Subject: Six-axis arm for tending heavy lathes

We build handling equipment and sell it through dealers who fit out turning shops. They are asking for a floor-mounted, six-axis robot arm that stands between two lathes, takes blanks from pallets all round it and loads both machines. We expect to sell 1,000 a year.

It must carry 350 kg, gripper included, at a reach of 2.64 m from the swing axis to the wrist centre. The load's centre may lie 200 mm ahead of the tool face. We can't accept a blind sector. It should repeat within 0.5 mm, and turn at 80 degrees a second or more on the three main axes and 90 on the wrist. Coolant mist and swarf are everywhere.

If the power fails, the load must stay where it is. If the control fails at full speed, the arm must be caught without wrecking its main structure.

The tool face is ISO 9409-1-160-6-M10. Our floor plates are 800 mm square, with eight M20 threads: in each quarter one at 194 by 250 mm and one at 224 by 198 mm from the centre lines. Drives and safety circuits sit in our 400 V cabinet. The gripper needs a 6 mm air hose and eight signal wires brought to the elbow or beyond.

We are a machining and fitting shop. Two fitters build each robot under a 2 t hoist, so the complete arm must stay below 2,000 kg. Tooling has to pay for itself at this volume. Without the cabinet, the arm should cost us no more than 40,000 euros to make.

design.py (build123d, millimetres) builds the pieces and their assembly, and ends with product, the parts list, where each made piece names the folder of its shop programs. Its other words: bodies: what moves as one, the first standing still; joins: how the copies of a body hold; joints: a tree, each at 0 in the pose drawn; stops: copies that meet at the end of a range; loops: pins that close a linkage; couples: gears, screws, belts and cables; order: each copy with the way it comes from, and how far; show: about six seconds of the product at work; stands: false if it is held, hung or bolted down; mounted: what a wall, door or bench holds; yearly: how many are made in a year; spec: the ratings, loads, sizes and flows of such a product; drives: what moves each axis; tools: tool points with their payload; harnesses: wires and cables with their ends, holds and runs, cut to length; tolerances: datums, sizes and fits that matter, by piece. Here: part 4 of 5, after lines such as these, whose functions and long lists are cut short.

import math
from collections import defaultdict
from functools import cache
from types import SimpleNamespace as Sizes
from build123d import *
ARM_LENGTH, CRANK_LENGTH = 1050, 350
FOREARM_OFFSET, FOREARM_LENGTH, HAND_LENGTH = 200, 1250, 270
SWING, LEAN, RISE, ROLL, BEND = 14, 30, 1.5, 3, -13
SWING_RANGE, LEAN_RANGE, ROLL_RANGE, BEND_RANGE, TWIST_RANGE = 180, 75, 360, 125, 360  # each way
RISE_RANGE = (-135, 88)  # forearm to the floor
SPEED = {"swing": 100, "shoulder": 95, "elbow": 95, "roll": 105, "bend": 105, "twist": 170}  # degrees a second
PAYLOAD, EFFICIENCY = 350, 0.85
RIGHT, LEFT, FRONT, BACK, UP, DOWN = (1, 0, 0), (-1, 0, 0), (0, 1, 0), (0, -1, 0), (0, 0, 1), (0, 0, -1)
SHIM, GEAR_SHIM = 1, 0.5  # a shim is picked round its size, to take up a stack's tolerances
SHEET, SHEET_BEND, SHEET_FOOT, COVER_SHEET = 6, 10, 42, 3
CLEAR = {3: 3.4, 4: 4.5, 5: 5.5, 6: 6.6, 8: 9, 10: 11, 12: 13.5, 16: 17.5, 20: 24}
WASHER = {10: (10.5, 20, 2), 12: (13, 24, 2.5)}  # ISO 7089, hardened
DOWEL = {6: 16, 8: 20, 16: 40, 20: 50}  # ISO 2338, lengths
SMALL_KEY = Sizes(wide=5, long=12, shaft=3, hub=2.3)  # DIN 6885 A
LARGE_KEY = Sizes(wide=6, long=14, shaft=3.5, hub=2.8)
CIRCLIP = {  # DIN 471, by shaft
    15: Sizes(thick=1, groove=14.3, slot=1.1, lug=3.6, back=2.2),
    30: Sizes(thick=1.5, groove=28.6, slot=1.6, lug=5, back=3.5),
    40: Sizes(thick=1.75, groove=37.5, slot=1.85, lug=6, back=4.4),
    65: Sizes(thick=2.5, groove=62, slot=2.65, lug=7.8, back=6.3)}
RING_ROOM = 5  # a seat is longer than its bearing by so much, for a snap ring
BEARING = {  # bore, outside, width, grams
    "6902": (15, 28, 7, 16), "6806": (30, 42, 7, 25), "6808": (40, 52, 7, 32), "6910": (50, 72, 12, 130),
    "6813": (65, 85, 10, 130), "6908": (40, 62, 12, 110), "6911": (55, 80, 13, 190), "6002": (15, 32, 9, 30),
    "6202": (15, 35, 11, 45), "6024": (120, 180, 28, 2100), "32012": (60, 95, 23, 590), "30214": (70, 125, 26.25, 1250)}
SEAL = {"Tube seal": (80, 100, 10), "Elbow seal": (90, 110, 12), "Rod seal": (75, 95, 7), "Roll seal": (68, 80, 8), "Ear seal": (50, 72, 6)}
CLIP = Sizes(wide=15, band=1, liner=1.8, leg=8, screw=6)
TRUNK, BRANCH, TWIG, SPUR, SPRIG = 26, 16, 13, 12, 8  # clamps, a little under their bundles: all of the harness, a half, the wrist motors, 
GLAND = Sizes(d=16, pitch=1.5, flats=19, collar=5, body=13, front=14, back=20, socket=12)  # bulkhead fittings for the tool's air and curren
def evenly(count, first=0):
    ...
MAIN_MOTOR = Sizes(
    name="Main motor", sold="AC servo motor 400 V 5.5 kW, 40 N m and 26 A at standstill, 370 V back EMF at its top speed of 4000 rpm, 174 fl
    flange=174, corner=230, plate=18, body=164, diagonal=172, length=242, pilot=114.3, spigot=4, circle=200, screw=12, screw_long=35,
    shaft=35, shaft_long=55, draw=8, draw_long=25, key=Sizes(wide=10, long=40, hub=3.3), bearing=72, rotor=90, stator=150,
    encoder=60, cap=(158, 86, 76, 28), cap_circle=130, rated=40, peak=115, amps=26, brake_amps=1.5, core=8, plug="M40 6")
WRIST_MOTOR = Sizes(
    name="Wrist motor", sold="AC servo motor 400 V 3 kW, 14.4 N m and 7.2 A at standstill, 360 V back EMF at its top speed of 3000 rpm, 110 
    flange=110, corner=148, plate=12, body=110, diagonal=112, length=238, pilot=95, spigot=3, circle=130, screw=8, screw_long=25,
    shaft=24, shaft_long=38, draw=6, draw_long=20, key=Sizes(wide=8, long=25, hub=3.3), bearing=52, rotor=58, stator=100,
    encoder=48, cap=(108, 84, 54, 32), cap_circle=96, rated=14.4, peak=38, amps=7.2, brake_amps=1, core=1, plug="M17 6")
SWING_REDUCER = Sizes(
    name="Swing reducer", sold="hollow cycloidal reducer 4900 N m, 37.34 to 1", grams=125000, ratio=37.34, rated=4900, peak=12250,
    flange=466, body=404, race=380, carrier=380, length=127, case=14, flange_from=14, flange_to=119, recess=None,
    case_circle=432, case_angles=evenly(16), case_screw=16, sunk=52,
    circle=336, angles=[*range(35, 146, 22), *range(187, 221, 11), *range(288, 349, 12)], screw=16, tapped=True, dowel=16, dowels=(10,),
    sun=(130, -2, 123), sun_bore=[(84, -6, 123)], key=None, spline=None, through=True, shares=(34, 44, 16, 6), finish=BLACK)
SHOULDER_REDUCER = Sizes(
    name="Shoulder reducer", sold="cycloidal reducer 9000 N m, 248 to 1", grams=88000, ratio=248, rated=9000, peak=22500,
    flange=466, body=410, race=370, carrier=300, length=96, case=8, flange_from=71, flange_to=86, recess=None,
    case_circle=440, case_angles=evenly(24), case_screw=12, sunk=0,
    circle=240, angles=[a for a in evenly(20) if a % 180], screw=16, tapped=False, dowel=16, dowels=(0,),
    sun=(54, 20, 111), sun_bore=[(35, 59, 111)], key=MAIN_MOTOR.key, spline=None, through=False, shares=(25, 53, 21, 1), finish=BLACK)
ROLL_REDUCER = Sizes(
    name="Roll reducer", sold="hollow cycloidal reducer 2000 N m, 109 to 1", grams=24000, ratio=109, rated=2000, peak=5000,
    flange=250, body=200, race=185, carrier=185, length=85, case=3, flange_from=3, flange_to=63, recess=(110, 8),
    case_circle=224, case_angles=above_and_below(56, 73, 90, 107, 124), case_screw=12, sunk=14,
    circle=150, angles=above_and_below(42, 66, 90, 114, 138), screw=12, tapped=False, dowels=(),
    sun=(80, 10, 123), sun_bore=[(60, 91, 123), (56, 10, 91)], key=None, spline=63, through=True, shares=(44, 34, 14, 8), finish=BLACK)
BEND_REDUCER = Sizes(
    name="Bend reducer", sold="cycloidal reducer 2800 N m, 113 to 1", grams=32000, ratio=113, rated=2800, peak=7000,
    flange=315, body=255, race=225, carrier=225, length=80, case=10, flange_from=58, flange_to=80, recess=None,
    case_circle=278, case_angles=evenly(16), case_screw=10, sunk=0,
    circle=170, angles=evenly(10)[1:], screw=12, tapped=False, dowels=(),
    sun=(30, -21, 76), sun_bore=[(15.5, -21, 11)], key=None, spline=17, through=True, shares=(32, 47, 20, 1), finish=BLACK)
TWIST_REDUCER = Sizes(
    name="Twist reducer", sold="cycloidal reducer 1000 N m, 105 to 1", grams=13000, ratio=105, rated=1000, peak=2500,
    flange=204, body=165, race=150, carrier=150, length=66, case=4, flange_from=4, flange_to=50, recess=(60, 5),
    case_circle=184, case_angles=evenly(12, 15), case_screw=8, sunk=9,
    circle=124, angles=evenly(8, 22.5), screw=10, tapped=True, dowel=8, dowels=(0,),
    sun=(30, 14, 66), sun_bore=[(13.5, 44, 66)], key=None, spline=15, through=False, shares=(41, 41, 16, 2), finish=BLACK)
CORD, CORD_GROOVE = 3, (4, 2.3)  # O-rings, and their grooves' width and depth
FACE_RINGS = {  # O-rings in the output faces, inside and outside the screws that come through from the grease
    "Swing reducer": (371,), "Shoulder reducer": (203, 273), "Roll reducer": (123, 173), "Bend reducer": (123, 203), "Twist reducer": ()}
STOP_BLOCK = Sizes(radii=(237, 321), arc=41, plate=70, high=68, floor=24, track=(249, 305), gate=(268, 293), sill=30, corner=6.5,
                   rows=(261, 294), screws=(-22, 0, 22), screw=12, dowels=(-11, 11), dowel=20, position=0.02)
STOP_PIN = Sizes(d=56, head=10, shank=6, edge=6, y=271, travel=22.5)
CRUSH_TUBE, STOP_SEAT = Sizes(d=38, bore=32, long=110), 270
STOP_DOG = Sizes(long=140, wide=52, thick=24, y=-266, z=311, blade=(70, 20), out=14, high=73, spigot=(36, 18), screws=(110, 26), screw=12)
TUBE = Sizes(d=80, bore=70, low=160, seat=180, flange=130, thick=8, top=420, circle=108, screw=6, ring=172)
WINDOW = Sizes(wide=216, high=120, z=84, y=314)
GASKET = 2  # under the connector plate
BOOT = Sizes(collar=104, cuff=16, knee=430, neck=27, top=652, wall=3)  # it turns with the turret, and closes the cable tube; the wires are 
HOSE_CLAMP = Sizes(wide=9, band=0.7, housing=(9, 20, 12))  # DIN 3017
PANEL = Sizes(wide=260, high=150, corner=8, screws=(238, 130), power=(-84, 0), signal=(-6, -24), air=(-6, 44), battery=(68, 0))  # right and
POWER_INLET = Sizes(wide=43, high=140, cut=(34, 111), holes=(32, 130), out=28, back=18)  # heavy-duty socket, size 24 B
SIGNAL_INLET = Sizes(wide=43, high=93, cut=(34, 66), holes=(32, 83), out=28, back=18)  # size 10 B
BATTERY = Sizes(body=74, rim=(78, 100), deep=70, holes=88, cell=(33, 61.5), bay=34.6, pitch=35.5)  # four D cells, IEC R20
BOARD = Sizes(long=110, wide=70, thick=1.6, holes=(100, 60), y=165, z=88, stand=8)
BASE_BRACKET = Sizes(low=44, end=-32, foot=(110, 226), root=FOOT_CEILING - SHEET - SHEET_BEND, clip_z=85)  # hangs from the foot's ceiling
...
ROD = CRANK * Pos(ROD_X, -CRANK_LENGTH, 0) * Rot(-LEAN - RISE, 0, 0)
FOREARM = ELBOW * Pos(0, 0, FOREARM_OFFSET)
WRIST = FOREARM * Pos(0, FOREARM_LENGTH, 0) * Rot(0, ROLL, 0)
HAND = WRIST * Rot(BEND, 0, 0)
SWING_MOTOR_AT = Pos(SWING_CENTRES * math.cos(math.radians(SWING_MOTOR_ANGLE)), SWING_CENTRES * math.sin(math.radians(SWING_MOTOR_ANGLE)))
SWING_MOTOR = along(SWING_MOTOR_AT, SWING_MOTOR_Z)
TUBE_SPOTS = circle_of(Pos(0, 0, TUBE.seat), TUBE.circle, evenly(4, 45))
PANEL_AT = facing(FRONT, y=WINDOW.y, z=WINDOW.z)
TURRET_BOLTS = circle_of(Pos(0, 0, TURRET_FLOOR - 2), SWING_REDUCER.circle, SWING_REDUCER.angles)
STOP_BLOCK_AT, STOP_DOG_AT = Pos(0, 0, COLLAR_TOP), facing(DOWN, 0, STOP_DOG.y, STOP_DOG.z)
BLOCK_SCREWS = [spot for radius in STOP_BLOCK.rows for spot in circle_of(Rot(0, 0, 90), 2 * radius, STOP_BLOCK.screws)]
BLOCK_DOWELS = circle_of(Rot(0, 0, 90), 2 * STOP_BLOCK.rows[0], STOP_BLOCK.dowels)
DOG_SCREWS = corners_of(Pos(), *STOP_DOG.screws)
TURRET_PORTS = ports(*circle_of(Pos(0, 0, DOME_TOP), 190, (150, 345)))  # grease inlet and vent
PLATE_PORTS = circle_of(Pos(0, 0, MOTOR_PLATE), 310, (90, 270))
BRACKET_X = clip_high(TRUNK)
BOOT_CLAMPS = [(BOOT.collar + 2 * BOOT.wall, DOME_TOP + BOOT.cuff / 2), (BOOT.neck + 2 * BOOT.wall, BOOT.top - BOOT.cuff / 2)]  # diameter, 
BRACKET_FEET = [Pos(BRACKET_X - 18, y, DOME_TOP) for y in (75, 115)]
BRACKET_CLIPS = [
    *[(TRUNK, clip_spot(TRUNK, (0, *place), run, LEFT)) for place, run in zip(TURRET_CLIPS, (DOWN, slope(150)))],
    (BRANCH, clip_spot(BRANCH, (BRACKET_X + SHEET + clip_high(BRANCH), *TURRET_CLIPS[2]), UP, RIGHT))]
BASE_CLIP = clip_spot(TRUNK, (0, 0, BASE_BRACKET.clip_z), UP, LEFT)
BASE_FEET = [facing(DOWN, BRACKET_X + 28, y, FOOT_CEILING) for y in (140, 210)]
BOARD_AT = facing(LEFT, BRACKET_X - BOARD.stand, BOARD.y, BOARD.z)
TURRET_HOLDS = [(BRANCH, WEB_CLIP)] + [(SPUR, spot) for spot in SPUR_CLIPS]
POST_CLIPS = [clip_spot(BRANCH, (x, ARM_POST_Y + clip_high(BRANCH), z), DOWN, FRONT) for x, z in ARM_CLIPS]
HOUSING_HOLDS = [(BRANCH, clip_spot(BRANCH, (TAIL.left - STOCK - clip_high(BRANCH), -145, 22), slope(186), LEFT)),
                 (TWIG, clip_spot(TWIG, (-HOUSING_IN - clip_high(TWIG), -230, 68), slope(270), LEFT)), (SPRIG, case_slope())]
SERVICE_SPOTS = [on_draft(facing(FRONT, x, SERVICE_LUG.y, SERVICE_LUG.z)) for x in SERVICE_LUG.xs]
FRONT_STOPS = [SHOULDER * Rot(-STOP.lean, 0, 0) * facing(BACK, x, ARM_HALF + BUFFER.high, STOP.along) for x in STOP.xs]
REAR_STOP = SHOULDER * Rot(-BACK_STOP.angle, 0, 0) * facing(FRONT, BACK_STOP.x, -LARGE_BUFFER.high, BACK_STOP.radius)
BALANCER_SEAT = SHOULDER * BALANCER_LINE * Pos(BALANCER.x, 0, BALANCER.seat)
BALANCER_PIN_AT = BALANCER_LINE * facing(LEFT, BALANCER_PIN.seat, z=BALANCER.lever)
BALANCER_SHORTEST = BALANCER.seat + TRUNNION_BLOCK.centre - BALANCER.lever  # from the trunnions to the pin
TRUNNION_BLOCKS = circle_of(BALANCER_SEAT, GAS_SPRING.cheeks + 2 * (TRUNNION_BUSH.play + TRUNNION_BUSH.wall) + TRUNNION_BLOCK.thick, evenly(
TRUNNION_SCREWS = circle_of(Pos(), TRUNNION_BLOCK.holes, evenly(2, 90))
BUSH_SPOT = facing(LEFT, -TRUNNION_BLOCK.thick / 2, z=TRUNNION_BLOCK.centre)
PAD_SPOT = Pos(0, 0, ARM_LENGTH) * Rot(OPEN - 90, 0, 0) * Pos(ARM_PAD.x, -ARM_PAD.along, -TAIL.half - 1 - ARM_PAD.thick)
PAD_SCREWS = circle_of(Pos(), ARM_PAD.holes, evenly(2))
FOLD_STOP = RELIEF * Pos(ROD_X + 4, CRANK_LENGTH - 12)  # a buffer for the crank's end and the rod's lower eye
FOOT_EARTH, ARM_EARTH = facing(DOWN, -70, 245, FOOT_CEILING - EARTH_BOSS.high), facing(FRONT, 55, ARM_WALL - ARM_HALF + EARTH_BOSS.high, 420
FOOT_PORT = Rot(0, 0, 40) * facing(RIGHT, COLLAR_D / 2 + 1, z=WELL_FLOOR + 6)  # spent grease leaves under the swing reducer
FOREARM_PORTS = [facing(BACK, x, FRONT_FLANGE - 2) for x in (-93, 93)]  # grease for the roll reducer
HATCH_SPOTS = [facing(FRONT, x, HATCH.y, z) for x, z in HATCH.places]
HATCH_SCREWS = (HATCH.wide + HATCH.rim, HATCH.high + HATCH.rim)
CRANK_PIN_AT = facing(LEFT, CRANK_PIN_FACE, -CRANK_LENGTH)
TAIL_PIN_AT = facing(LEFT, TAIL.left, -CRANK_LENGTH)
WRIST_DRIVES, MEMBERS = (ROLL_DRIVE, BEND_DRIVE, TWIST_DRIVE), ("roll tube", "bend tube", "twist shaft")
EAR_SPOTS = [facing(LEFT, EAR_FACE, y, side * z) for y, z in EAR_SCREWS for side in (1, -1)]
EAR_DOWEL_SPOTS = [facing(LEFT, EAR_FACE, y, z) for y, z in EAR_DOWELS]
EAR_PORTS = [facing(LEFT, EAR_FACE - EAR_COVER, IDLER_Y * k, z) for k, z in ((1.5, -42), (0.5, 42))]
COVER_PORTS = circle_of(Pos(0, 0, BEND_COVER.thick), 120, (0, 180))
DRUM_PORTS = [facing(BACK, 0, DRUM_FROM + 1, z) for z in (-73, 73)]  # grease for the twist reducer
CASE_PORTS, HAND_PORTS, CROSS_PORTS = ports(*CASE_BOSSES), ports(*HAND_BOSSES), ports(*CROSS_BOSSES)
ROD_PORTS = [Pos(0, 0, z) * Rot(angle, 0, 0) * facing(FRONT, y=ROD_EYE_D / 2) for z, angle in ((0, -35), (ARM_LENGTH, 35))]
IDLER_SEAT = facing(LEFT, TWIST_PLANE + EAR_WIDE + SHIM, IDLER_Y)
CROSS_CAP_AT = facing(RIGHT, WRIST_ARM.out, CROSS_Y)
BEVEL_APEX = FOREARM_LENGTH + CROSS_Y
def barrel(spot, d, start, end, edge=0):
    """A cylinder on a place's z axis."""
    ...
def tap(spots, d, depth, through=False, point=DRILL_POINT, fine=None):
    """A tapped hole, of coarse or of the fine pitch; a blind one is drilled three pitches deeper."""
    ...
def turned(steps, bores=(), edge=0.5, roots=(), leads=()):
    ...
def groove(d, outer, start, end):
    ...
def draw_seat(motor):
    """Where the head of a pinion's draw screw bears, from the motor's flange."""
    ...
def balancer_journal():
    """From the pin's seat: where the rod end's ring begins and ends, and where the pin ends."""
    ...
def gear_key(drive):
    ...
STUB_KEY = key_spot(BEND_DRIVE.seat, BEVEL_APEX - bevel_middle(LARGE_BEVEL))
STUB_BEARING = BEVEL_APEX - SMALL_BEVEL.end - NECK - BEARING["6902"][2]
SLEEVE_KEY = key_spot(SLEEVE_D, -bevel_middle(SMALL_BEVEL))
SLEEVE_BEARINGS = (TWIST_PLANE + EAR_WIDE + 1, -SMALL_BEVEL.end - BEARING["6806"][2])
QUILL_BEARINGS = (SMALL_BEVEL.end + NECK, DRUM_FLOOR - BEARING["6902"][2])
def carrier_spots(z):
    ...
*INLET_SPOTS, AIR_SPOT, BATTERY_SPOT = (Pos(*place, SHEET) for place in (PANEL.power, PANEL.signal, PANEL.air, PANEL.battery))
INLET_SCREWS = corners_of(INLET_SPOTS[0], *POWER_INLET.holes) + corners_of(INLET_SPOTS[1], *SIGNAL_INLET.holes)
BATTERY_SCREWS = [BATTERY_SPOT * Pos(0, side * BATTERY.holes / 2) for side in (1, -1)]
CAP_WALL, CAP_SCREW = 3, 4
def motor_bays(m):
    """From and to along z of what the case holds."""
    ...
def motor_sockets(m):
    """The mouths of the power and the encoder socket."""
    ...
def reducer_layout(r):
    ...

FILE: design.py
def make_clip_band(d):
    high, screw = clip_high(d), d / 2 + CLIP.leg
    with BuildPart() as band:
        with BuildSketch(Plane.XZ):
            Rectangle(screw + CLIP.wide / 2, 2 * CLIP.band, align=Align.MIN)
            with Locations((0, high)):
                Circle(high - 0.05)
                Circle(high - CLIP.band, mode=Mode.SUBTRACT)
        extrude(amount=CLIP.wide / 2, both=True)
        with Locations((screw, 0)):
            Cylinder(3.2, 6 * CLIP.band, mode=Mode.SUBTRACT)
    return band.part


def make_clip_liner(d):
    with BuildPart() as liner:
        with BuildSketch(Plane.XZ):
            with Locations((0, clip_high(d))):
                Circle(d / 2 + CLIP.liner)
                Circle(d / 2, mode=Mode.SUBTRACT)
        extrude(amount=CLIP.wide / 2 + 1, both=True)
    return liner.part


def make_hose_clamp(d):
    c = HOSE_CLAMP
    with BuildPart() as clamp:
        Cylinder(d / 2 + c.band, c.wide)
        with Locations((d / 2 + c.band / 2, 0)):
            Box(*c.housing, align=(Align.MIN, Align.CENTER, Align.CENTER))
        with BuildSketch(Plane(facing(FRONT, d / 2 + c.band / 2 + c.housing[0] / 2))):
            RegularPolygon(3.5, 6, major_radius=False)
        extrude(amount=c.housing[1] / 2 + 5)
        Cylinder(d / 2, c.wide, mode=Mode.SUBTRACT)
    return clamp.part


def make_inlet(size):
    with BuildPart() as inlet:
        with BuildSketch():
            RectangleRounded(size.wide, size.high, 4)
            with GridLocations(*size.holes, 2, 2):
                Circle(CLEAR[4] / 2, mode=Mode.SUBTRACT)
        extrude(amount=4)
        with BuildSketch(Plane.XY.offset(-size.back)):
            RectangleRounded(*size.cut, 3)
        extrude(amount=size.back + size.out)
        with BuildSketch(Plane.XY.offset(size.out)):
            RectangleRounded(size.cut[0] - 5, size.cut[1] - 5, 2)
        extrude(amount=-14, mode=Mode.SUBTRACT)
    return inlet.part


def make_gland(hose=0):
    """A bulkhead fitting with a socket at each end, for a hose or for an M12 plug."""
    g = GLAND
    with BuildPart() as gland:
        with BuildSketch():
            RegularPolygon(g.flats / 2, 6, major_radius=False)
        extrude(amount=g.collar)
        turned([(g.d, -SERVICE_LUG.thick, 0), (g.body, -g.back, g.front)])
        for socket in ((-g.back, g.socket - g.back), (g.front - g.socket, g.front)):
            if hose:
                add([barrel(Pos(), hose, *socket), barrel(Pos(), hose - 2, -g.back, g.front)], mode=Mode.SUBTRACT)
            else:
                groove(8.2, 10, *socket)
    return gland.part


def make_battery_box():
    with BuildPart() as box:
        with BuildSketch():
            RectangleRounded(*BATTERY.rim, 6)
            with GridLocations(0, BATTERY.holes, 1, 2):
                Circle(CLEAR[4] / 2, mode=Mode.SUBTRACT)
        extrude(amount=2)
        with BuildSketch():
            RectangleRounded(BATTERY.body, BATTERY.body, 6)
        extrude(amount=-BATTERY.deep)
        add([barrel(s, BATTERY.bay, 2 - BATTERY.cell[1], 2) for s in corners_of(Pos(), BATTERY.pitch, BATTERY.pitch)], mode=Mode.SUBTRACT)
        tap([Pos(0, 0, 2)], 4, 11)  # a brass insert, for the lid's screw
    return box.part


def make_battery_lid():
    with BuildPart() as lid:
        with BuildSketch(Plane.XY.offset(2)):
            RectangleRounded(BATTERY.rim[0], BATTERY.rim[0], 6)
            Circle(CLEAR[4] / 2, mode=Mode.SUBTRACT)
        extrude(amount=3)
    return lid.part


def make_cell():
    d, long = BATTERY.cell
    with BuildPart() as cell:
        turned([(d, 0, long - 1.5), (9, 0, long)])
    return cell.part


def make_standoff():
    with BuildPart() as standoff:
        with BuildSketch():
            RegularPolygon(2.75, 6, major_radius=False)
        extrude(amount=BOARD.stand)
        add(barrel(Pos(), 3, -6, 0))
        add(barrel(Pos(), 3, 2, BOARD.stand), mode=Mode.SUBTRACT)
    return standoff.part


# ================================================================ fitting: each copy gets its place, its body and its step of the order
PLACES, BODIES, COPY = defaultdict(list), defaultdict(list), {}
ORDER, JOINS, COUPLES, DRIVES, HOLDS, JOINTS, MOTORS, EARTHS = [], [], [], [], {}, {}, {}, {}


def point(spot):
    return [round(v, 4) for v in spot.position]


def axis_of(spot):
    return [round(v, 8) for v in Plane(spot).z_dir]


def fit(piece, body, *spots):
    """Sets copies of a piece on a body, and gives their names."""
    names = []
    for spot in spots:
        PLACES[piece].append(spot)
        names.append(f"{piece}-{len(PLACES[piece])}")
        COPY[names[-1]] = Sizes(spot=spot, body=body)
    BODIES[body] += names
    return names


def pressed(copies, seat):
    JOINS.extend([copy, seat[0], "press"] for copy in copies)
    return copies


def retained(copies, seat):
    """A sliding seat, filled with anaerobic retaining compound: a ring can't creep on it, nor a pin drop out."""
    JOINS.extend([copy, seat[0], "glue"] for copy in copies)
    return copies


def shut_in(copies, seat):
    """The outer ring of a bearing that is on its shaft already: a cover's H7 seat slides over it, and a shim takes up the end play."""
    return copies


def put(copies, spot, travel):
    """A step: the copies come in down the place's z axis, or up it if travel is negative."""
    return {"put": copies, "from": axis_of(spot if travel > 0 else flipped(spot)), "travel": abs(travel)}


def by_way_of(copies, frame, *moves):
    """A step of several straight moves (way, length), from the place outward."""
    return {"put": copies, "path": [[round(far * v, 4) for v in axis_of(frame * facing(way))] for way, far in moves]}


def bring(piece, body, spot, travel):
    return put(fit(piece, body, spot), spot, travel)


def group(name, first, *steps):
    """What is built on the bench beforehand."""
    ORDER.append({"group": name, "steps": [{"put": first}, *steps]})
    return ["@" + name]


def screws(body, spots, d, length, kind="Screw"):
    return put(fit(f"{kind} M{d}x{length}", body, *spots), spots[0], length + 2 * d)


def one_by_one(step):
    return [{**step, "put": [copy]} for copy in step["put"]]


def bearing(number, spot, housing, shaft, on_shaft=pressed, in_housing=pressed):
    outer = fit(f"Bearing {number} outer ring", COPY[housing[0]].body, spot)
    inner = fit(f"Bearing {number} inner ring", COPY[shaft[0]].body, spot)
    return in_housing(outer, housing) + on_shaft(inner, shaft)


def seal(name, spot, housing, travel):
    return put(pressed(fit(name, COPY[housing[0]].body, spot), housing), spot, travel)


def key_in(shaft, crown, key):
    spot = along(COPY[shaft[0]].spot * crown, -key.shaft)
    return put(pressed(fit(f"Key {key.wide}x{key.long}", COPY[shaft[0]].body, spot), shaft), spot, 10)


def circlip(shaft, d, z, side):
    """In the groove on that side of the face at z."""
    spot = along(COPY[shaft[0]].spot, z + min(side, 0) * CIRCLIP[d].thick)
    return bring(f"Circlip {d}", COPY[shaft[0]].body, spot, side * 10)


def gear_shim(name, shaft, z, side):
    """On that side of the bearing's face at z, behind a mitre gear's hub."""
    return bring(name, COPY[shaft[0]].body, along(COPY[shaft[0]].spot, z + min(side, 0) * GEAR_SHIM), side * 30)


def snap_ring(housing, d, spot, travel=10):
    """In front of the bearing's face at the place."""
    return bring(f"Snap ring {d}", COPY[housing[0]].body, spot, travel)


def earth_screw(body, spot):
    step = screws(body, [spot], 6, 10)
    EARTHS[body] = Sizes(screw=step["put"][0], spot=spot)
    return step


def grease_ports(body, inlet, vent):
    return [bring("Grease nipple", body, inlet, 20), bring("Vent plug", body, vent, 20)]


def in_mesh(spot, teeth, mate, mate_teeth):
    """Turns a gear's place until its teeth stand in the gaps of its mate."""
    def toward(a, b):
        p = (a.inverse() * along(b, 1)).position
        return math.degrees(math.atan2(p.Y, p.X))
    turn = toward(spot, mate) - (180 - sense(axis_of(spot), axis_of(mate)) * mate_teeth * toward(mate, spot)) / teeth
    return along(spot, 0, round(turn, 6) % (360 / teeth))


def sense(one, other):
    return -1 if Vector(one).dot(Vector(other)) < -0.5 else 1


def hinge(moves, on, spot, name=None, limits=None, kind="hinge"):
    JOINTS[moves] = {"name": name or moves, "type": kind, "on": on, "moves": moves, "at": point(spot), "axis": axis_of(spot)}
    if limits:
        JOINTS[moves]["range"] = list(limits)


def couple(follower, driver, ratio, **more):
    one, other = (JOINTS[COPY[copy[0]].body] for copy in (follower, driver))
    COUPLES.append({"follows": one["name"], "drive": other["name"], "ratio": ratio, "between": follower + driver, **more})


def geared(follower, teeth, driver, driver_teeth):
    one, other = COPY[follower[0]], COPY[driver[0]]
    sign = math.prod(sense(axis_of(gear.spot), JOINTS[gear.body]["axis"]) for gear in (one, other)) * sense(axis_of(one.spot), axis_of(other.spot))
    couple(follower, driver, -sign * driver_teeth / teeth)


def reducer(r, case, carrier, sun):
    """A cycloidal unit with its O-rings; case, carrier and sun are each (body, place)."""
    output, gear = fit(f"{r.name} carrier", *carrier), fit(f"{r.name} input", *sun)
    couple(gear, output, r.ratio * sense(JOINTS[sun[0]]["axis"], JOINTS[carrier[0]]["axis"]), unit=True)
    ring = along(case[1], -r.length + (2.5 + CORD_GROOVE[0] / 2 if reducer_layout(r).radial else CORD_GROOVE[1] / 2))
    sunk = along(carrier[1], -CORD_GROOVE[1] / 2)
    face = [bring(f"Face O-ring {mean - CORD}", carrier[0], sunk, 20) for mean in FACE_RINGS[r.name]]
    if r is SWING_REDUCER:
        face.append(put(fit("Hole O-ring", carrier[0], *circle_of(sunk, r.circle, r.angles)), sunk, 20))
    return group(f"{JOINTS[carrier[0]]['name']} reducer", fit(f"{r.name} case", *case) + output + fit(f"{r.name} discs", *carrier) + gear,
                 bring(f"{r.name} O-ring", case[0], ring, -10), *face)


def dowels(r, seat, spot):
    """Bonded into the piece that a reducer's output face, at the place, is screwed to."""
    return retained(fit(f"Diamond pin {r.dowel}", COPY[seat[0]].body, *circle_of(along(spot, -DOWEL[r.dowel] / 2), r.circle, r.dowels)), seat)


def case_screws(r, body, spot, length):
    seats = circle_of(along(spot, -r.flange_from - r.sunk), r.case_circle, r.case_angles)
    return {**screws(body, seats, r.case_screw, length), "travel": length + r.sunk + 5}


def carrier_screws(r, body, spot, length):
    return screws(body, circle_of(flipped(along(spot, -reducer_layout(r).head)), r.circle, r.angles), r.screw, length)


def servo(joint, m, body, spot, shaft, r, stage=1, pinion=None, travel=80):
    """The steps that fit an axis's motor; shaft is the rotor's place, stage the ratio of the gears before the reducer."""
    rotor, back = f"{joint} rotor", flipped(along(spot, -m.length))
    case, stator, brake, encoder = (fit(f"{m.name} {part}", body, spot) for part in ("case", "stator", "brake", "encoder"))
    turning, bays = fit(f"{m.name} rotor", rotor, shaft), motor_bays(m)
    unit = case + stator + turning + brake + encoder + fit(f"{m.name} bearing", body, along(spot, bays.front[0]), along(spot, bays.rear[0]))
    steps = [bring(m.name.replace("motor", "encoder cap"), body, back, 30),
             screws(body, circle_of(along(back, CAP_WALL), m.cap_circle, evenly(4)), CAP_SCREW, 10),
             bring(f"{m.name} O-ring", body, along(spot, -CORD_GROOVE[1] / 2), m.shaft_long + 5)]
    if pinion:
        draw = along(shaft, draw_seat(m))
        steps += [put(pinion, spot, m.shaft_long), bring(f"Screw M{m.draw}x{m.draw_long}", rotor, draw, travel)]
    gain = EFFICIENCY * r.ratio * stage
    DRIVES.append({"joint": joint, "by": stator + turning, "rated": min(r.rated, round(m.rated * gain, -1)), "peak": min(r.peak, round(m.peak * gain, -1)),
                   "speed": SPEED[joint], "brake": True})
    MOTORS[joint] = Sizes(case=case[0], sockets=[spot * s for s in motor_sockets(m)], kind=m)
    steps = [put(group(f"{joint} motor", unit, *steps), spot, -travel)]
    seats = [flipped(seat) for seat in circle_of(along(spot, -m.plate), m.circle, evenly(4, 45))]
    return steps + [screws(body, seats, m.screw, m.screw_long) | {"travel": m.length + 2 * m.screw_long}]


def clip(name, body, d, spot):
    band, liner = fit(f"P-clip {d} band", body, spot), fit(f"P-clip {d} liner", body, spot)
    screw = screws(body, [along(clip_screw(d, spot), 2 * CLIP.band)], CLIP.screw, 10)
    HOLDS[name] = {"by": liner[0], "at": point(along(spot, clip_high(d))), "along": axis_of(spot * facing(FRONT)), "after": screw["put"][0]}
    return [put(band + liner, spot, 40), screw]


def clips(names, body, holds):
    return [step for name, hold in zip(names, holds) for step in clip(name, body, *hold)]


def between_legs(step):
    """A small piece comes into the turret from behind, beside the swing motor."""
    lift = Vector(step["from"]) * step["travel"]
    start = COPY[step["put"][0]].spot.position + lift
    lane = Vector(math.copysign(CHEEK_IN - 38, start.X - BRACKET_X), start.Y, TURRET_CLIPS[0][1])
    return {"put": step["put"], "path": [point(Pos(move)) for move in (lift, lane - start, Vector(0, -start.Y - BRIM_D / 2))]}


def through_hatch(step):
    """A small piece comes into the lower arm through the middle of the nearest hatch."""
    lift, start = Vector(step["from"]) * 40, COPY[step["put"][0]].spot.position
    hatch = min(((ARM * spot).position for spot in HATCH_SPOTS), key=lambda place: (place - start).length)
    return {"put": step["put"], "path": [point(Pos(move)) for move in (lift, Vector(hatch.X - start.X, 0), Vector(step["from"]) * HATCH.y)]}


def fit_base_bracket():
    board = FOOT * BOARD_AT
    bracket = group(
        "base bracket", fit("Base bracket", "foot", FOOT),
        put(fit("Standoff", "foot", *corners_of(along(board, -BOARD.stand), *BOARD.holes)), board, 20),
        bring("Encoder board", "foot", board, 30),
        screws("foot", corners_of(along(board, BOARD.thick), *BOARD.holes), 3, 6))
    return [by_way_of(bracket, FOOT, (DOWN, 10), (FRONT, WINDOW.y - BASE_BRACKET.end + 10)), screws("foot", [along(FOOT * s, SHEET) for s in BASE_FEET], CLIP.screw, 16)]

def fit_over_harness():
    """The harness is laid in the open robot, its foot ends going down the tube; then its clamps are closed, and the covers go on."""
    panel = FOOT * PANEL_AT
    box, inlets = panel * BATTERY_SPOT, [panel * s for s in INLET_SPOTS]
    cells = corners_of(along(box, 2 - BATTERY.cell[1]), BATTERY.pitch, BATTERY.pitch)
    ORDER.extend([
        *clips(("tail", "shelf", "motor wall"), "forearm", [(d, ELBOW * spot) for d, spot in HOUSING_HOLDS]),
        *map(through_hatch, clips(("lower post", "upper post"), "lower arm", [(BRANCH, ARM * spot) for spot in POST_CLIPS])), earth_screw("lower arm", ARM * ARM_EARTH),
        *clips(("right apron", "left apron"), "turret", TURRET_HOLDS[1:]),
        *map(between_legs, clips(("web", "mast", "bracket", "shoulder"), "turret", TURRET_HOLDS[:1] + BRACKET_CLIPS)),
        *clip("foot", "foot", TRUNK, FOOT * BASE_CLIP), earth_screw("foot", FOOT * FOOT_EARTH)])
    for hatch in HATCH_SPOTS:
        ORDER.extend([bring("Arm cover", "lower arm", ARM * hatch, 20), screws("lower arm", corners_of(along(ARM * hatch, COVER_SHEET), *HATCH_SCREWS), HATCH.screw, 12)])
    plate = group(
        "connector plate", fit("Connector plate", "foot", panel),
        bring("Panel gasket", "foot", along(panel, -GASKET), -20),
        put(fit("Power inlet", "foot", inlets[0]) + fit("Signal inlet", "foot", inlets[1]), panel, 30),
        screws("foot", [along(panel * s, 4) for s in INLET_SCREWS], 4, 8),
        bring("Air union", "foot", panel * AIR_SPOT, 30),
        bring("Battery box", "foot", box, BATTERY.deep + 10),
        screws("foot", [along(panel * s, 2) for s in BATTERY_SCREWS], 4, 8),
        put(fit("Cell", "foot", *[flipped(along(s, BATTERY.cell[1])) if k in (1, 2) else s for k, s in enumerate(cells)]), panel, BATTERY.deep),
        bring("Battery lid", "foot", box, 30),
        screws("foot", [along(box, 5)], 4, 12))
    ORDER.extend([put(plate, panel, BATTERY.deep + 10), screws("foot", corners_of(along(panel, SHEET), *PANEL.screws), 6, 20)])


def fit_swing_stop():
    b, seat = STOP_BLOCK, FOOT * STOP_BLOCK_AT
    middle = seat * facing(RIGHT, y=STOP_PIN.y, z=b.floor + STOP_PIN.d / 2)
    hinge("stop pin", "foot", along(seat, b.floor), limits=(-STOP_PIN.travel, STOP_PIN.travel))
    JOINTS["stop pin"] |= {"holds_by": "load", "lifts_off": True}  # it rests in its open track, where the dog has left it
    tube, ends = fit("Crush tube", "stop pin", middle), [along(spot, CRUSH_TUBE.long / 2) for spot in (middle, flipped(middle))]
    cartridge = group("crush tube", tube, *[put(pressed(fit("Stop pin", "stop pin", end), tube), end, 20) for end in ends])
    pins = pressed(fit(f"Dowel {b.dowel}", "foot", *[along(seat * s, b.floor - 2 - DOWEL[b.dowel]) for s in BLOCK_DOWELS]), ["Foot-1"])
    return [put(pins, seat, 40), bring("Stop block", "foot", seat, 40),
            screws("foot", [along(seat * s, b.floor - b.screw - 1) for s in BLOCK_SCREWS], b.screw, 35), put(cartridge, seat, b.high)]


def fit_boot(turret):
    boot = pressed(fit("Cable boot", "turret", Pos()), turret)
    clamps = [fit(f"Hose clamp {d}", "turret", Pos(0, 0, z)) for d, z in BOOT_CLAMPS]
    JOINS.extend([*clamp, *boot, "clamp"] for clamp in clamps)
    past_pedestal = [[0, 0, 120], [0, 15, 0], [0, 0, BOOT.top - DOME_TOP]]
    return [put(boot, Pos(), 50), {"put": clamps[0], "path": past_pedestal}, put(clamps[1], Pos(), 20)]


def fit_swing():
    r, face, gear = SWING_REDUCER, Pos(0, 0, SWING_FACE), Pos(0, 0, CENTRE_GEAR.z)
    motor = along(flipped(SWING_MOTOR), 0, -90)
    shaft = in_mesh(motor, SWING_PINION_TEETH, gear, CENTRE_TEETH)
    hinge("turret", "foot", face, "swing", (-SWING_RANGE - SWING, SWING_RANGE - SWING))
    hinge("centre gear", "turret", gear)
    hinge("swing rotor", "turret", shaft)
    ORDER.append({"put": fit("Foot", "foot", FOOT)})
    ORDER.extend([*fit_base_bracket(), *fit_swing_stop()])
    turret, wheel, pinion = fit("Turret", "turret", Pos()), fit("Centre gear", "centre gear", gear), fit("Swing pinion", "swing rotor", shaft)
    ORDER.extend([
        put(group("cable tube", fit("Cable tube", "foot", FOOT), bring("Tube O-ring", "foot", along(FOOT, TUBE.ring), -20)), FOOT, 60),
        screws("foot", [along(FOOT * s, TUBE.thick) for s in TUBE_SPOTS], TUBE.screw, 20),
        put(reducer(r, ("foot", FOOT * face), ("turret", face), ("centre gear", face)), face, 210),
        case_screws(r, "foot", FOOT * face, 80),
        put(wheel, face, 80),
        screws("centre gear", circle_of(along(gear, CENTRE_GEAR.web), CENTRE_GEAR.circle, evenly(6)), CENTRE_GEAR.screw, 30),
        put(group("turret", turret,
                  seal("Tube seal", facing(DOWN, z=TURRET_FLOOR + SEAL["Tube seal"][2] + 4), turret, 70),
                  put(bearing("6911", along(SWING_MOTOR_AT, PINION_BEARING_Z), turret, pinion), face, -80),
                  snap_ring(turret, BEARING["6911"][1], flipped(along(SWING_MOTOR_AT, PINION_BEARING_Z)), 70),
                  put(dowels(r, turret, face), face, -40), bring("Stop dog", "turret", STOP_DOG_AT, 30),
                  screws("turret", [along(STOP_DOG_AT * s, STOP_DOG.thick - STOP_DOG.screw - 1) for s in DOG_SCREWS], STOP_DOG.screw, 30)), face, 160),
        screws("turret", TURRET_BOLTS, r.screw, 65),
        *grease_ports("turret", *TURRET_PORTS), bring("Vent plug", "foot", FOOT * FOOT_PORT, 20),
        *[bring("Buffer", "turret", spot, 25) for spot in FRONT_STOPS], bring("Rear buffer", "turret", REAR_STOP, 25),
        *fit_boot(turret), bring("Turret bracket", "turret", Pos(), 100),
        screws("turret", [along(s, SHEET) for s in BRACKET_FEET], CLIP.screw, 16),
        *servo("swing", MAIN_MOTOR, "turret", motor, shaft, r, CENTRE_TEETH / SWING_PINION_TEETH, pinion, travel=280)])
    geared(pinion, SWING_PINION_TEETH, wheel, CENTRE_TEETH)


def pin_cap(pin, middle):
    """The screw draws the cap down on its shim, and so preloads a rod eye's two bearings."""
    body, spot = COPY[pin[0]].body, along(COPY[pin[0]].spot, middle + ROD_RIB / 2 + BEARING["32012"][2])
    cap = group(f"{body} pin cap", fit("Pin cap", body, spot), bring("Pin shim", body, along(spot, PIN.past), -25))
    return [put(cap, spot, 40), screws(body, [along(spot, PIN.cap)], PIN.screw, 30, "Sunk screw")]


def balancer_places():
    """The trunnions and the rod end's eye, each with its z axis along the gas spring."""
    pivot, eye = along(BALANCER_SEAT, TRUNNION_BLOCK.centre).position, along(ARM * BALANCER_PIN_AT, BALANCER_PIN.seat - BALANCER.x).position
    return [Plane(place, x_dir=RIGHT, z_dir=eye - pivot).location for place in (pivot, eye)]


def fit_balancer_pin(arm):
    """Pin and rod end go onto the lower arm before the crank covers them."""
    seat, eye, (_, ring, end) = ARM * BALANCER_PIN_AT, balancer_places()[1], balancer_journal()
    pin = pressed(fit("Balancer pin", "lower arm", seat), arm)
    rod_end = fit("Rod end", "balancer rod", eye) + pressed(fit("Rod end ball", "lower arm", eye * facing(LEFT)), pin)
    return [put(pin, seat, 30), screws("lower arm", [along(seat, end)], BALANCER_PIN.screw, 100), put(rod_end, seat, 60), circlip(pin, ROD_END.bore, ring, 1)]


def fit_balancer():
    """The empty gas spring comes up through the web, and its rod is screwed into the rod end; then the blocks slide onto its trunnions."""
    g, b, (pivot, eye) = GAS_SPRING, TRUNNION_BLOCK, balancer_places()
    drawn = (eye.position - pivot.position).length - BALANCER_SHORTEST + g.reserve
    hinge("balancer", "turret", pivot * facing(RIGHT), "balancer pivot")
    hinge("balancer rod", "balancer", eye, "balancer stroke", (round(-drawn, 2), round(g.stroke - drawn, 2)), "slide")
    ORDER.append(put(fit("Balancer cylinder", "balancer", pivot) + fit("Balancer rod", "balancer rod", eye), pivot, -BALANCER_SHORTEST))
    for side, spot in zip(("right", "left"), TRUNNION_BLOCKS):
        block = fit("Trunnion block", "turret", spot)
        bush = pressed(fit("Trunnion bush", "turret", spot * BUSH_SPOT), block)
        ORDER.extend([by_way_of(group(f"{side} trunnion block", block, put(bush, spot * BUSH_SPOT, 30)), spot, (RIGHT, g.trunnion), (UP, b.high)),
                      screws("turret", [along(spot * s, b.grip) for s in TRUNNION_SCREWS], b.screw, 50) | {"travel": b.high + 50 - b.grip}])


def fit_linkage():
    """Lower arm, elbow housing, rod and crank close their parallelogram on the bench."""
    across = SHOULDER * facing(RIGHT)
    # Each range is its axis's whole travel, of which the parallelogram leaves a part at any one angle of the other axis
    hinge("lower arm", "turret", flipped(along(across, SHOULDER_FACE)), "shoulder", (-LEAN_RANGE - LEAN, LEAN_RANGE - LEAN))
    hinge("crank", "turret", along(across, -SHOULDER_FACE), "elbow", [limit - RISE for limit in RISE_RANGE])
    hinge("forearm", "lower arm", ELBOW * facing(RIGHT), "elbow pivot")
    hinge("rod", "crank", ROD * facing(RIGHT), "rod pivot")
    arm, housing, crank, rod = fit("Lower arm", "lower arm", ARM), fit("Elbow housing", "forearm", ELBOW), fit("Crank", "crank", CRANK), fit("Rod", "rod", ROD)
    low, high = CRANK * CRANK_PIN_AT, ELBOW * TAIL_PIN_AT
    crank_pin, tail_pin = fit("Crank pin", "crank", flipped(low)), fit("Tail pin", "forearm", high)
    shaft = pressed(fit("Elbow shaft", "forearm", ELBOW * facing(LEFT)), housing)
    elbow, eyes = [put(shaft, ELBOW * facing(LEFT), BOSS_FACE + ELBOW_SHAFT.end + 10)], []
    for side in (RIGHT, LEFT):
        axis, fork = ELBOW * facing(side), ARM * facing(side, z=ARM_LENGTH)
        elbow += [seal("Elbow seal", along(fork, FORK_IN + 8), arm, 70),
                  put(bearing("30214", flipped(along(fork, ELBOW_SHAFT.bearing + BEARING["30214"][2])), arm, shaft), axis, 50),
                  bring("Elbow shim", "lower arm", along(fork, ELBOW_SHAFT.bearing + BEARING["30214"][2]), 30), bring("Elbow cap", "lower arm", fork, 30),
                  screws("lower arm", circle_of(along(fork, BOSS_FACE + ELBOW_CAP.thick - ELBOW_CAP.screw - 1), ELBOW_CAP.circle, evenly(6)), ELBOW_CAP.screw, 20),
                  bring("Grease nipple", "lower arm", along(fork, BOSS_FACE + ELBOW_CAP.thick), 20)]
        for z, pin in ((0, crank_pin), (ARM_LENGTH, tail_pin)):
            eye = ROD * facing(side, z=z)
            eyes += [put(bearing("32012", along(eye, ROD_RIB / 2), rod, pin, retained), eye, 35), seal("Rod seal", flipped(along(eye, ROD_EYE_WIDE / 2)), rod, -15)]
    eyes += [bring("Grease nipple", "rod", ROD * port, 20) for port in ROD_PORTS]
    crank_and_rod = group(
        "crank and rod", crank, put(group("rod", rod, *eyes), ROD * facing(BACK), 150), put(crank_pin, low, 100),
        screws("crank", circle_of(along(low, CRANK_PIN.thick), CRANK_PIN.circle, evenly(4, 45)), CRANK_PIN.screw, 25),
        *pin_cap(crank_pin, ROD_X - CRANK_PIN_FACE))
    linkage = group(
        "linkage", arm, bring("Fold buffer", "lower arm", ARM * FOLD_STOP, 30), bring("Stop pad", "lower arm", ARM * PAD_SPOT, 30),
        screws("lower arm", [along(ARM * PAD_SPOT * s, ARM_PAD.backing) for s in PAD_SCREWS], ARM_PAD.screw, 25) | {"travel": ARM_PAD.thick + 25},
        put(bearing("6024", along(across, SUPPORT_X), arm, crank), across, -40), *fit_balancer_pin(arm),
        put(group("elbow housing", housing, *[bring(gland, "forearm", ELBOW * s, 30) for gland, s in zip(("Air union", "Tool socket"), SERVICE_SPOTS)]), ELBOW, 250), *elbow,
        put(tail_pin, high, TAIL_PIN.long + 10),
        screws("forearm", circle_of(along(high, TAIL_PIN.thick - TAIL_PIN.screw - 1), TAIL_PIN.circle, evenly(6, 30)), TAIL_PIN.screw, 35),
        put(crank_and_rod, across, -160), *pin_cap(tail_pin, TAIL.left - ROD_X),
        *[put(dowels(SHOULDER_REDUCER, link, along(axis, SHOULDER_FACE)), axis, 40) for link, axis in ((arm, ARM * facing(RIGHT)), (crank, CRANK * facing(LEFT)))])
    ORDER.append(put(linkage, SHOULDER, 560))


def fit_shoulder_drive(joint, link, frame, side):
    r, axis = SHOULDER_REDUCER, SHOULDER * facing(side)
    face, output = flipped(along(axis, SHOULDER_FACE)), flipped(along(frame * facing(side), SHOULDER_FACE))
    plate = along(axis, SHOULDER_FACE + r.flange_to)
    motor, seats = flipped(along(plate, MOTOR_PLATE)), circle_of(along(plate, MOTOR_PLATE), r.case_circle, r.case_angles)
    hinge(f"{joint} rotor", "turret", motor)
    ORDER.extend([
        put(reducer(r, ("turret", face), (link, output), (f"{joint} rotor", face)), axis, 150),
        screws("turret", keeper_spots(plate), KEEPERS.screw, KEEPERS.long),
        carrier_screws(r, link, output, 100),
        bring("Motor plate", "turret", plate, 50),
        put(fit("Washer", "turret", *seats), plate, 30),
        screws("turret", [along(s, WASHER[r.case_screw][2]) for s in seats], r.case_screw, 70),
        *grease_ports("turret", *sorted((plate * s for s in PLATE_PORTS), key=lambda s: s.position.Z)),
        *servo(joint, MAIN_MOTOR, "turret", motor, motor, r)])


def fit_sleeve(name, spot, body):
    """A sleeve gear runs in its carrier, which is pressed into the ear and screwed down through the gear."""
    carrier, gear = pressed(fit("Bearing carrier", "wrist", spot), body), fit("Sleeve gear", name, spot)
    near, far = (bearing("6806", along(spot, x), carrier, gear) for x in SLEEVE_BEARINGS)
    # A tube backs the near bearing's inner ring while the gear is pressed in; the far bearing follows, with the gear on the anvil
    unit = group(name, carrier, put(near, spot, -10), put(gear, spot, -65), put(far, spot, 30),
                 gear_shim("Sleeve shim", gear, -SMALL_BEVEL.end, 1), key_in(gear, SLEEVE_KEY, SMALL_KEY))
    hinge(name, "wrist", along(spot, EAR_IN))
    heads = [spot * s for s in carrier_spots(EAR_FLOOR - CARRIER_FLANGE.thick)]
    steps = [put(unit, spot, -95), screws("wrist", heads, CARRIER_FLANGE.screw, 8, "Sunk screw") | {"travel": 40}]
    return Sizes(steps=steps, carrier=carrier, gear=gear, bevel=fit("Sleeve mitre gear", name, flipped(spot)))


def fit_cross_shaft(name, spot, cover):
    shaft, gear = fit("Cross shaft", name, spot), fit("Cross gear", name, spot)
    hinge(name, "wrist", spot)
    left = bearing("6902", along(spot, EAR_FACE - BEARING["6902"][2]), cover, shaft, in_housing=shut_in)
    return Sizes(unit=group(name, shaft, put(gear, spot, -35), put(left, spot, -15)), shaft=shaft, gear=gear)


def fit_idler(name, spot, pin):
    gear = fit("Idler gear", name, spot)
    hinge(name, "wrist", spot)
    return Sizes(unit=group(name, gear, put(bearing("6202", spot, gear, pin), spot, -15)), gear=gear)


def fit_stubs(bend_line, twist_line, body):
    """The wrist's two input shafts with their mitre gears, in the centring ring."""
    line = FOREARM * facing(FRONT)
    ring = pressed(fit("Centring ring", "wrist", WRIST * facing(FRONT)), body)
    outer, inner = fit("Bend stub", "bend tube", bend_line), fit("Twist stub", "twist shaft", twist_line)
    large = fit("Stub mitre gear", "bend tube", flipped(along(bend_line, BEVEL_APEX)))
    small = fit("Spindle mitre gear", "twist shaft", flipped(along(twist_line, BEVEL_APEX)))
    unit = group(
        "stubs", outer,
        put(group("centring ring", ring, put(bearing("6908", along(line, BEVEL_APEX - LARGE_BEVEL.end - BEARING["6908"][2]), ring, outer), line, 25),
                  snap_ring(ring, BEARING["6908"][1], along(line, BEVEL_APEX - LARGE_BEVEL.end))), line, 50),
        gear_shim("Stub shim", outer, BEVEL_APEX - LARGE_BEVEL.end, 1),
        by_way_of(key_in(outer, STUB_KEY, LARGE_KEY)["put"], bend_line, (RIGHT, 4), (UP, 30)),
        put(large, line, 30), circlip(outer, BEND_DRIVE.seat, BEVEL_APEX - LARGE_BEVEL.front, 1),
        put(bearing("6902", along(line, STUB_BEARING), outer, inner), line, 25), put(inner, line, -370),
        gear_shim("Spindle shim", inner, STUB_BEARING + BEARING["6902"][2], 1), put(small, line, 30), circlip(inner, SPINDLE, BEVEL_APEX - SMALL_BEVEL.front, 1))
    return Sizes(unit=unit, large=large, small=small)


def fit_quill(spot):
    line = HAND * facing(FRONT)
    quill, shaft, bevel = fit("Twist quill", "hand", line), fit("Quill shaft", "quill shaft", spot), fit("Spindle mitre gear", "quill shaft", spot)
    hinge("quill shaft", "hand", along(spot, DRUM_FLOOR))
    unit = group(
        "quill", quill, put(bearing("6902", along(line, QUILL_BEARINGS[0]), quill, shaft), line, -15), put(shaft, line, 170),
        put(bearing("6902", along(line, QUILL_BEARINGS[1]), quill, shaft), line, 40), circlip(shaft, SPINDLE, DRUM_FLOOR, 1),
        gear_shim("Spindle shim", shaft, QUILL_BEARINGS[0], -1), put(bevel, line, -30), circlip(shaft, SPINDLE, SMALL_BEVEL.front, -1))
    return Sizes(unit=unit, bevel=bevel)

def fit_wrist():
    """Gives the wrist as a unit, and how the three concentric members stand that drive it."""
    line, hand_line, across, hand_across = WRIST * facing(FRONT), HAND * facing(FRONT), WRIST * facing(RIGHT), HAND * facing(RIGHT)
    middle, rear = WRIST * facing(RIGHT, y=IDLER_Y), WRIST * facing(RIGHT, y=CROSS_Y)
    roll_face, twist_face, cover_at = along(line, WRIST_FACE), along(hand_line, TWIST_FACE), along(across, BEND_FACE + BEND_REDUCER.length)
    bend_face, bend_output, cap_at = flipped(along(across, BEND_FACE)), flipped(along(hand_across, BEND_FACE)), WRIST * CROSS_CAP_AT
    hinge("wrist", "forearm", roll_face, "roll", (-ROLL_RANGE - ROLL, ROLL_RANGE - ROLL))
    hinge("hand", "wrist", along(across, BEND_FACE), "bend", (-BEND_RANGE - BEND, BEND_RANGE - BEND))
    hinge("flange", "hand", twist_face, "twist", (-TWIST_RANGE, TWIST_RANGE))
    for member in MEMBERS:
        hinge(member, "forearm", FOREARM * facing(FRONT, y=ROLL_DRIVE.y))
    body, hand, ear = fit("Wrist body", "wrist", WRIST), fit("Tilting housing", "hand", HAND), fit("Ear cover", "wrist", WRIST)
    pin, cap, flange = pressed(fit("Idler pin", "wrist", middle), body), fit("Cross cap", "wrist", cap_at), fit("Tool flange", "flange", twist_face)

    z, large, small = EAR_TEETH, LARGE_BEVEL.teeth, SMALL_BEVEL.teeth
    bend_input, cross = fit_cross_shaft("bend input", across, ear), fit_cross_shaft("cross shaft", rear, ear)
    front_sleeve, rear_sleeve = fit_sleeve("front sleeve", across, body), fit_sleeve("rear sleeve", rear, body)
    bend_idler = fit_idler("bend idler", in_mesh(along(middle, BEND_PLANE), z, across, z), pin)
    twist_idler = fit_idler("twist idler", in_mesh(flipped(along(middle, TWIST_PLANE + EAR_WIDE)), z, across, z), pin)
    cross_bevel, quill_line = fit("Cross mitre gear", "cross shaft", rear), in_mesh(hand_line, small, flipped(across), small)
    apex = flipped(along(line, CROSS_Y))
    bend_line, twist_line = (along(flipped(in_mesh(apex, n, mate, n)), -BEVEL_APEX) for n, mate in ((large, rear), (small, flipped(rear))))
    stubs, quill = fit_stubs(bend_line, twist_line, body), fit_quill(quill_line)
    seats = circle_of(along(cover_at, BEND_COVER.thick - BEND_COVER.sunk), BEND_REDUCER.case_circle, BEND_REDUCER.case_angles)

    unit = group(
        "wrist", body,
        put(group("tilting housing", hand, put(bearing("6910", along(across, -SMALL_BEVEL.end - BEARING["6910"][2]), hand, front_sleeve.carrier), across, -25),
                  seal("Ear seal", along(across, HAND_NOSE.x), hand, -15),
                  *grease_ports("hand", *[HAND * s for s in HAND_PORTS]), *grease_ports("hand", *[HAND * s for s in DRUM_PORTS])), hand_line, 300),
        *front_sleeve.steps, put(front_sleeve.bevel, across, 170), circlip(front_sleeve.gear, SLEEVE_D, -SMALL_BEVEL.front, 1),
        *rear_sleeve.steps, by_the_throat(rear_sleeve.bevel, 30), circlip(rear_sleeve.gear, SLEEVE_D, -SMALL_BEVEL.front, 1),
        bring("Idler shim", "wrist", WRIST * IDLER_SEAT, 35), put(group("idler pin", pin, put(twist_idler.unit, across, 35)), across, -50),
        by_the_throat(cross_bevel, -LARGE_BEVEL.front), put(cross.unit, across, -185),
        put(bearing("6902", along(rear, LARGE_BEVEL.end), cap, cross.shaft, in_housing=shut_in), across, 60),  # the shaft's left end stands on the anvil
        put(group("cross cap", cap, bring("Cross shim", "wrist", along(rear, LARGE_BEVEL.end + BEARING["6902"][2]), -15),
                  bring("Cross cap O-ring", "wrist", along(cap_at, CROSS_CAP.ring), -45)), across, 55),
        screws("wrist", circle_of(along(cap_at, CROSS_CAP.thick), CROSS_CAP.circle, evenly(4, 45)), CROSS_CAP.screw, 16),
        put(bend_input.unit, across, -185), put(bend_idler.unit, across, -25), bring("Idler shim", "wrist", along(middle, EAR_FACE), -15),
        put(retained(fit("Diamond pin 6", "wrist", *[flipped(along(WRIST * s, 7)) for s in EAR_DOWEL_SPOTS]), body), across, -20),
        put(group("ear cover", ear, *[bring("Cross shim", "wrist", along(spot, EAR_FACE - BEARING["6902"][2] - GEAR_SHIM), 15) for spot in (across, rear)]), across, -20),
        screws("wrist", [along(WRIST * s, EAR_COVER) for s in EAR_SPOTS], 5, 20),
        *grease_ports("wrist", *[WRIST * s for s in EAR_PORTS]), *grease_ports("wrist", *[WRIST * s for s in CROSS_PORTS]),
        put(reducer(BEND_REDUCER, ("wrist", bend_face), ("hand", bend_output), ("bend input", bend_face)), across, 100),
        carrier_screws(BEND_REDUCER, "hand", bend_output, 90),
        bring("Bend cover", "wrist", cover_at, 20),
        put(fit("Washer 10", "wrist", *seats), cover_at, 20),
        screws("wrist", [along(s, WASHER[BEND_REDUCER.case_screw][2]) for s in seats], BEND_REDUCER.case_screw, 50),
        *grease_ports("wrist", *[cover_at * s for s in COVER_PORTS]),
        put(quill.unit, hand_line, 190),
        screws("hand", circle_of(along(hand_line, DRUM_FLOOR + QUILL.thick), QUILL.circle, QUILL.angles), QUILL.screw, 16, "Sunk screw"),
        put(reducer(TWIST_REDUCER, ("hand", twist_face), ("flange", twist_face), ("quill shaft", along(quill_line, TWIST_FACE))), hand_line, 30),
        case_screws(TWIST_REDUCER, "hand", twist_face, 55),
        put(flange, twist_face, 20), put(dowels(TWIST_REDUCER, flange, twist_face), twist_face, 40),
        screws("flange", circle_of(along(hand_line, HAND_LENGTH - TWIST_REDUCER.screw - 1), TWIST_REDUCER.circle, TWIST_REDUCER.angles), TWIST_REDUCER.screw, 25),
        put(stubs.unit, line, -60), bring("Ring shim", "wrist", along(roll_face, -ROLL_REDUCER.recess[1]), -320),
        put(reducer(ROLL_REDUCER, ("forearm", along(roll_face, 0, -ROLL)), ("wrist", roll_face), ("roll tube", along(roll_face, 0, -ROLL))), line, -320),
        carrier_screws(ROLL_REDUCER, "wrist", roll_face, 90))
    for follower, driver, teeth in ((bend_idler.gear, bend_input.gear, z), (cross.gear, bend_idler.gear, z), (stubs.large, cross_bevel, large),
                                    (front_sleeve.bevel, quill.bevel, small), (twist_idler.gear, front_sleeve.gear, z),
                                    (rear_sleeve.gear, twist_idler.gear, z), (stubs.small, rear_sleeve.bevel, small)):
        geared(follower, teeth, driver, teeth)
    return unit, (FOREARM * facing(FRONT), bend_line, twist_line)


def by_the_throat(bevel, aside):
    """A mitre gear goes in through the wrist's rear opening, then sideways onto its seat."""
    return by_way_of(bevel, WRIST, (RIGHT, aside), (BACK, 130))


def fit_forearm():
    wrist, lines = fit_wrist()
    line, nose = lines[0], SNOUT_FACE + RING_ROOM
    forearm = fit("Forearm", "forearm", FOREARM)
    roll, bend, twist = shafts = [fit(member.capitalize(), member, spot) for member, spot in zip(MEMBERS, lines)]
    rear_bearings = [[put(bearing(number, along(line, y), housing, shaft), line, -20), snap_ring(housing, BEARING[number][1], flipped(along(line, y)))]
                     for number, y, housing, shaft in (("6813", nose, forearm, roll), ("6808", ROLL_DRIVE.rear + RING_ROOM, roll, bend))]
    rear_bearings.append([put(bearing("6002", along(line, BEND_DRIVE.rear), bend, twist), line, -15)])
    steadies = [[put(bearing(number, along(line, y), housing, shaft), line, 60), circlip(shaft, BEARING[number][0], y + BEARING[number][2], 1)]
                for number, y, housing, shaft in (("6813", ROLL_STEADY, forearm, roll), ("6808", BEND_STEADY, roll, bend), ("6002", BEND_DRIVE.front - BEARING["6002"][2], bend, twist))]
    steps, motors = [seal("Roll seal", flipped(along(line, nose + BEARING["6813"][2] + SEAL["Roll seal"][2] + 1)), forearm, 30)], []
    for drive, member, spot, shaft, rings, steady, r in zip(WRIST_DRIVES, MEMBERS, lines, shafts, rear_bearings, steadies, (ROLL_REDUCER, BEND_REDUCER, TWIST_REDUCER)):
        joint, key = drive.name.lower(), [key_in(shaft, gear_key(drive), drive.key)] if drive.key else []
        gear = fit(f"{drive.name} gear", member, along(spot, drive.y))
        steps += [*rings, put(group(member, shaft, *steady), line, 1100), *key, put(gear, line, -35), circlip(shaft, drive.seat, drive.y, -1)]
        motor = along(ELBOW * motor_line(drive, MOTOR_FACE), 0, drive.sockets)
        rotor = in_mesh(motor, drive.pinion, spot, drive.gear)
        hinge(f"{joint} rotor", "forearm", motor)
        pinion = fit(f"{drive.name} pinion", f"{joint} rotor", rotor)
        geared(pinion, drive.pinion, gear, drive.gear)
        motors += servo(joint, WRIST_MOTOR, "forearm", motor, rotor, r, drive.gear / drive.pinion, pinion, travel=120)
    steps.append(seal("Tube seal", along(line, FOREARM_LENGTH + WRIST_FACE - ROLL_REDUCER.length - SEAL["Tube seal"][2] - 2), forearm, 40))
    ORDER.extend([  # the wrist goes on before the braked motors, so that the shafts can turn to find their splines
        bring("Forearm O-ring", "forearm", along(line, JOINT_FACE - CORD_GROOVE[1] / 2), 10), put(group("forearm", forearm, *steps), line, 170),
        *one_by_one(screws("forearm", circle_of(along(line, JOINT_FACE + JOINT_THICK), JOINT_CIRCLE, evenly(12, 15)), JOINT_SCREW, 50)),
        *grease_ports("forearm", *[ELBOW * s for s in CASE_PORTS]),
        put(wrist, line, 260), *one_by_one(case_screws(ROLL_REDUCER, "forearm", along(line, FOREARM_LENGTH + WRIST_FACE), 70)),
        *grease_ports("forearm", *[FOREARM * s for s in FOREARM_PORTS]), *motors])


fit_swing()
fit_linkage()
fit_shoulder_drive("shoulder", "lower arm", ARM, RIGHT)
fit_shoulder_drive("elbow", "crank", CRANK, LEFT)
fit_balancer()
fit_forearm()
BEFORE_WIRING = ORDER[-1]["put"][0]
fit_over_harness()
DRIVES[4]["with"], DRIVES[5]["with"] = "roll", "bend"  # the controller makes up for the gears that roll on each other; axis 6's motor turns with roll too

# ================================================================ wiring
# The cabinet holds the six drives and the two-channel stop circuit with its position monitor, which cuts drive power and drops the brakes; its cables end at the foot.
# Rail            source                          feeds                               by
# 400 V, 26 A     drives 1 to 3 (75 A peak)       motors of axes 1 to 3               power inlet's 40 A modules, 4 wires of 8, M40 plug
# 400 V, 7.2 A    drives 4 to 6 (19 A peak)       motors of axes 4 to 6               power inlet's 16 A modules, 4 wires of 1, M17 plug
# 24 V, 7.5 A     brake relays                    the six brakes                      power inlet's 10 A module, a pair to each motor's plug
# 5 V, 1.2 A      servo board, fused by F1        the six encoders, with their data   signal inlet, encoder board, screened pairs, M12 plug
# 6 V             four cells in the foot          the encoders' turn counters         encoder board, a pair in each encoder cable
# 24 V, 1.5 A     the cabinet's fused I/O board   the tool: 3 inputs, 3 outputs       signal inlet, tool cable, M12 socket at the elbow
# Air, 6 bar      the shop's line                 the tool's valves                   union in the connector plate, hose, union at the elbow
# Earth           the cabinet's earth bar         each motor, foot and lower arm      power inlet, a wire to each; the motors earth turret and forearm
# Screens         the cabinet's screen bar        the encoder plugs' shells           signal inlet, encoder board and its spacers, each cable's drain wire
TAILS = {  # an axis's last hold; free lengths at the board, the motor and the encoder
    "swing": ("swing fork", 105, 120, 175), "shoulder": ("right fork", 125, 205, 265), "elbow": ("left fork", 150, 210, 270),
    "roll": ("motor wall", 100, 175, 175), "bend": ("shelf", 125, 290, 320), "twist": ("shelf", 150, 165, 140)}
PANEL_TAIL = 345


def spots(frame, *places):
    return [point(frame * Pos(*place)) for place in places]


def motor_wires(n, m):
    """Loose fine-stranded wires, which bear the twist in axis 1 and the heat of the bundle."""
    wires = [(f"U{n}", m.core, "brown", m.amps), (f"V{n}", m.core, "black", m.amps), (f"W{n}", m.core, "grey", m.amps), ("PE", m.core, "green-yellow", 0),
             (f"BRAKE{n}+", 0.5, "red", m.brake_amps), (f"BRAKE{n}-", 0.5, "blue", m.brake_amps)]
    return [[net, f"inlet{n}.{pin}", f"motor{n}.{pin}", f"{size} mm2 PTFE flex 600 V {colour}", amps] for pin, (net, size, colour, amps) in enumerate(wires, 1)]


def cable(kind, d, start, end, cores):
    return {"kind": kind, "d": d, "from": start, "to": end, "cores": [[net, str(pin), str(pin), colour, amps] for pin, (net, colour, amps) in enumerate(cores, 1)]}


def encoder_cable(n):
    cores = [("VENC", "red", 0.2), ("GND", "blue", 0.2), (f"SD{n}+", "green", 0.02), (f"SD{n}-", "yellow", 0.02), ("VBAT", "brown", 0.01), ("GND", "white", 0.01), ("SCREEN", "black", 0)]
    return cable("7x0.14 screened robot cable, three twisted pairs and a drain wire", 5, f"board{n}", f"encoder{n}", cores)


def tool_lines():
    cores = [("24V", "brown", 1.5), ("0V", "blue", 1.5), ("IN1", "white", 0.01), ("IN2", "green", 0.01), ("IN3", "yellow", 0.01),
             ("OUT1", "grey", 0.2), ("OUT2", "pink", 0.2), ("OUT3", "red", 0.2)]
    return [cable("8x0.25 robot cable", 6, "tool inlet", "tool", cores), {"kind": "PU hose 6x4", "d": 6, "from": "air inlet", "to": "air"}]


def end_on(copy, by, mouth, **more):
    return {"on": copy, "by": by, "at": point(mouth), "out": axis_of(mouth), **more}


def behind_panel(spot, deep, right=0, down=0):
    return flipped(FOOT * PANEL_AT * spot * Pos(right, down, -deep))


def power_row(n):
    return end_on("Power inlet-1", "ferrule", behind_panel(INLET_SPOTS[0], POWER_INLET.back, down=15 * (n - 3)), row=axis_of(FOOT * facing(RIGHT)), pitch=5.5)


def signal_row(right):
    return end_on("Signal inlet-1", "ferrule", behind_panel(INLET_SPOTS[1], SIGNAL_INLET.back, right), row=list(DOWN), pitch=4)


def earth_lug(body, way):
    earth = EARTHS[body]
    return end_on(earth.screw, "ring M6", earth.spot * facing(way), row=axis_of(earth.spot))
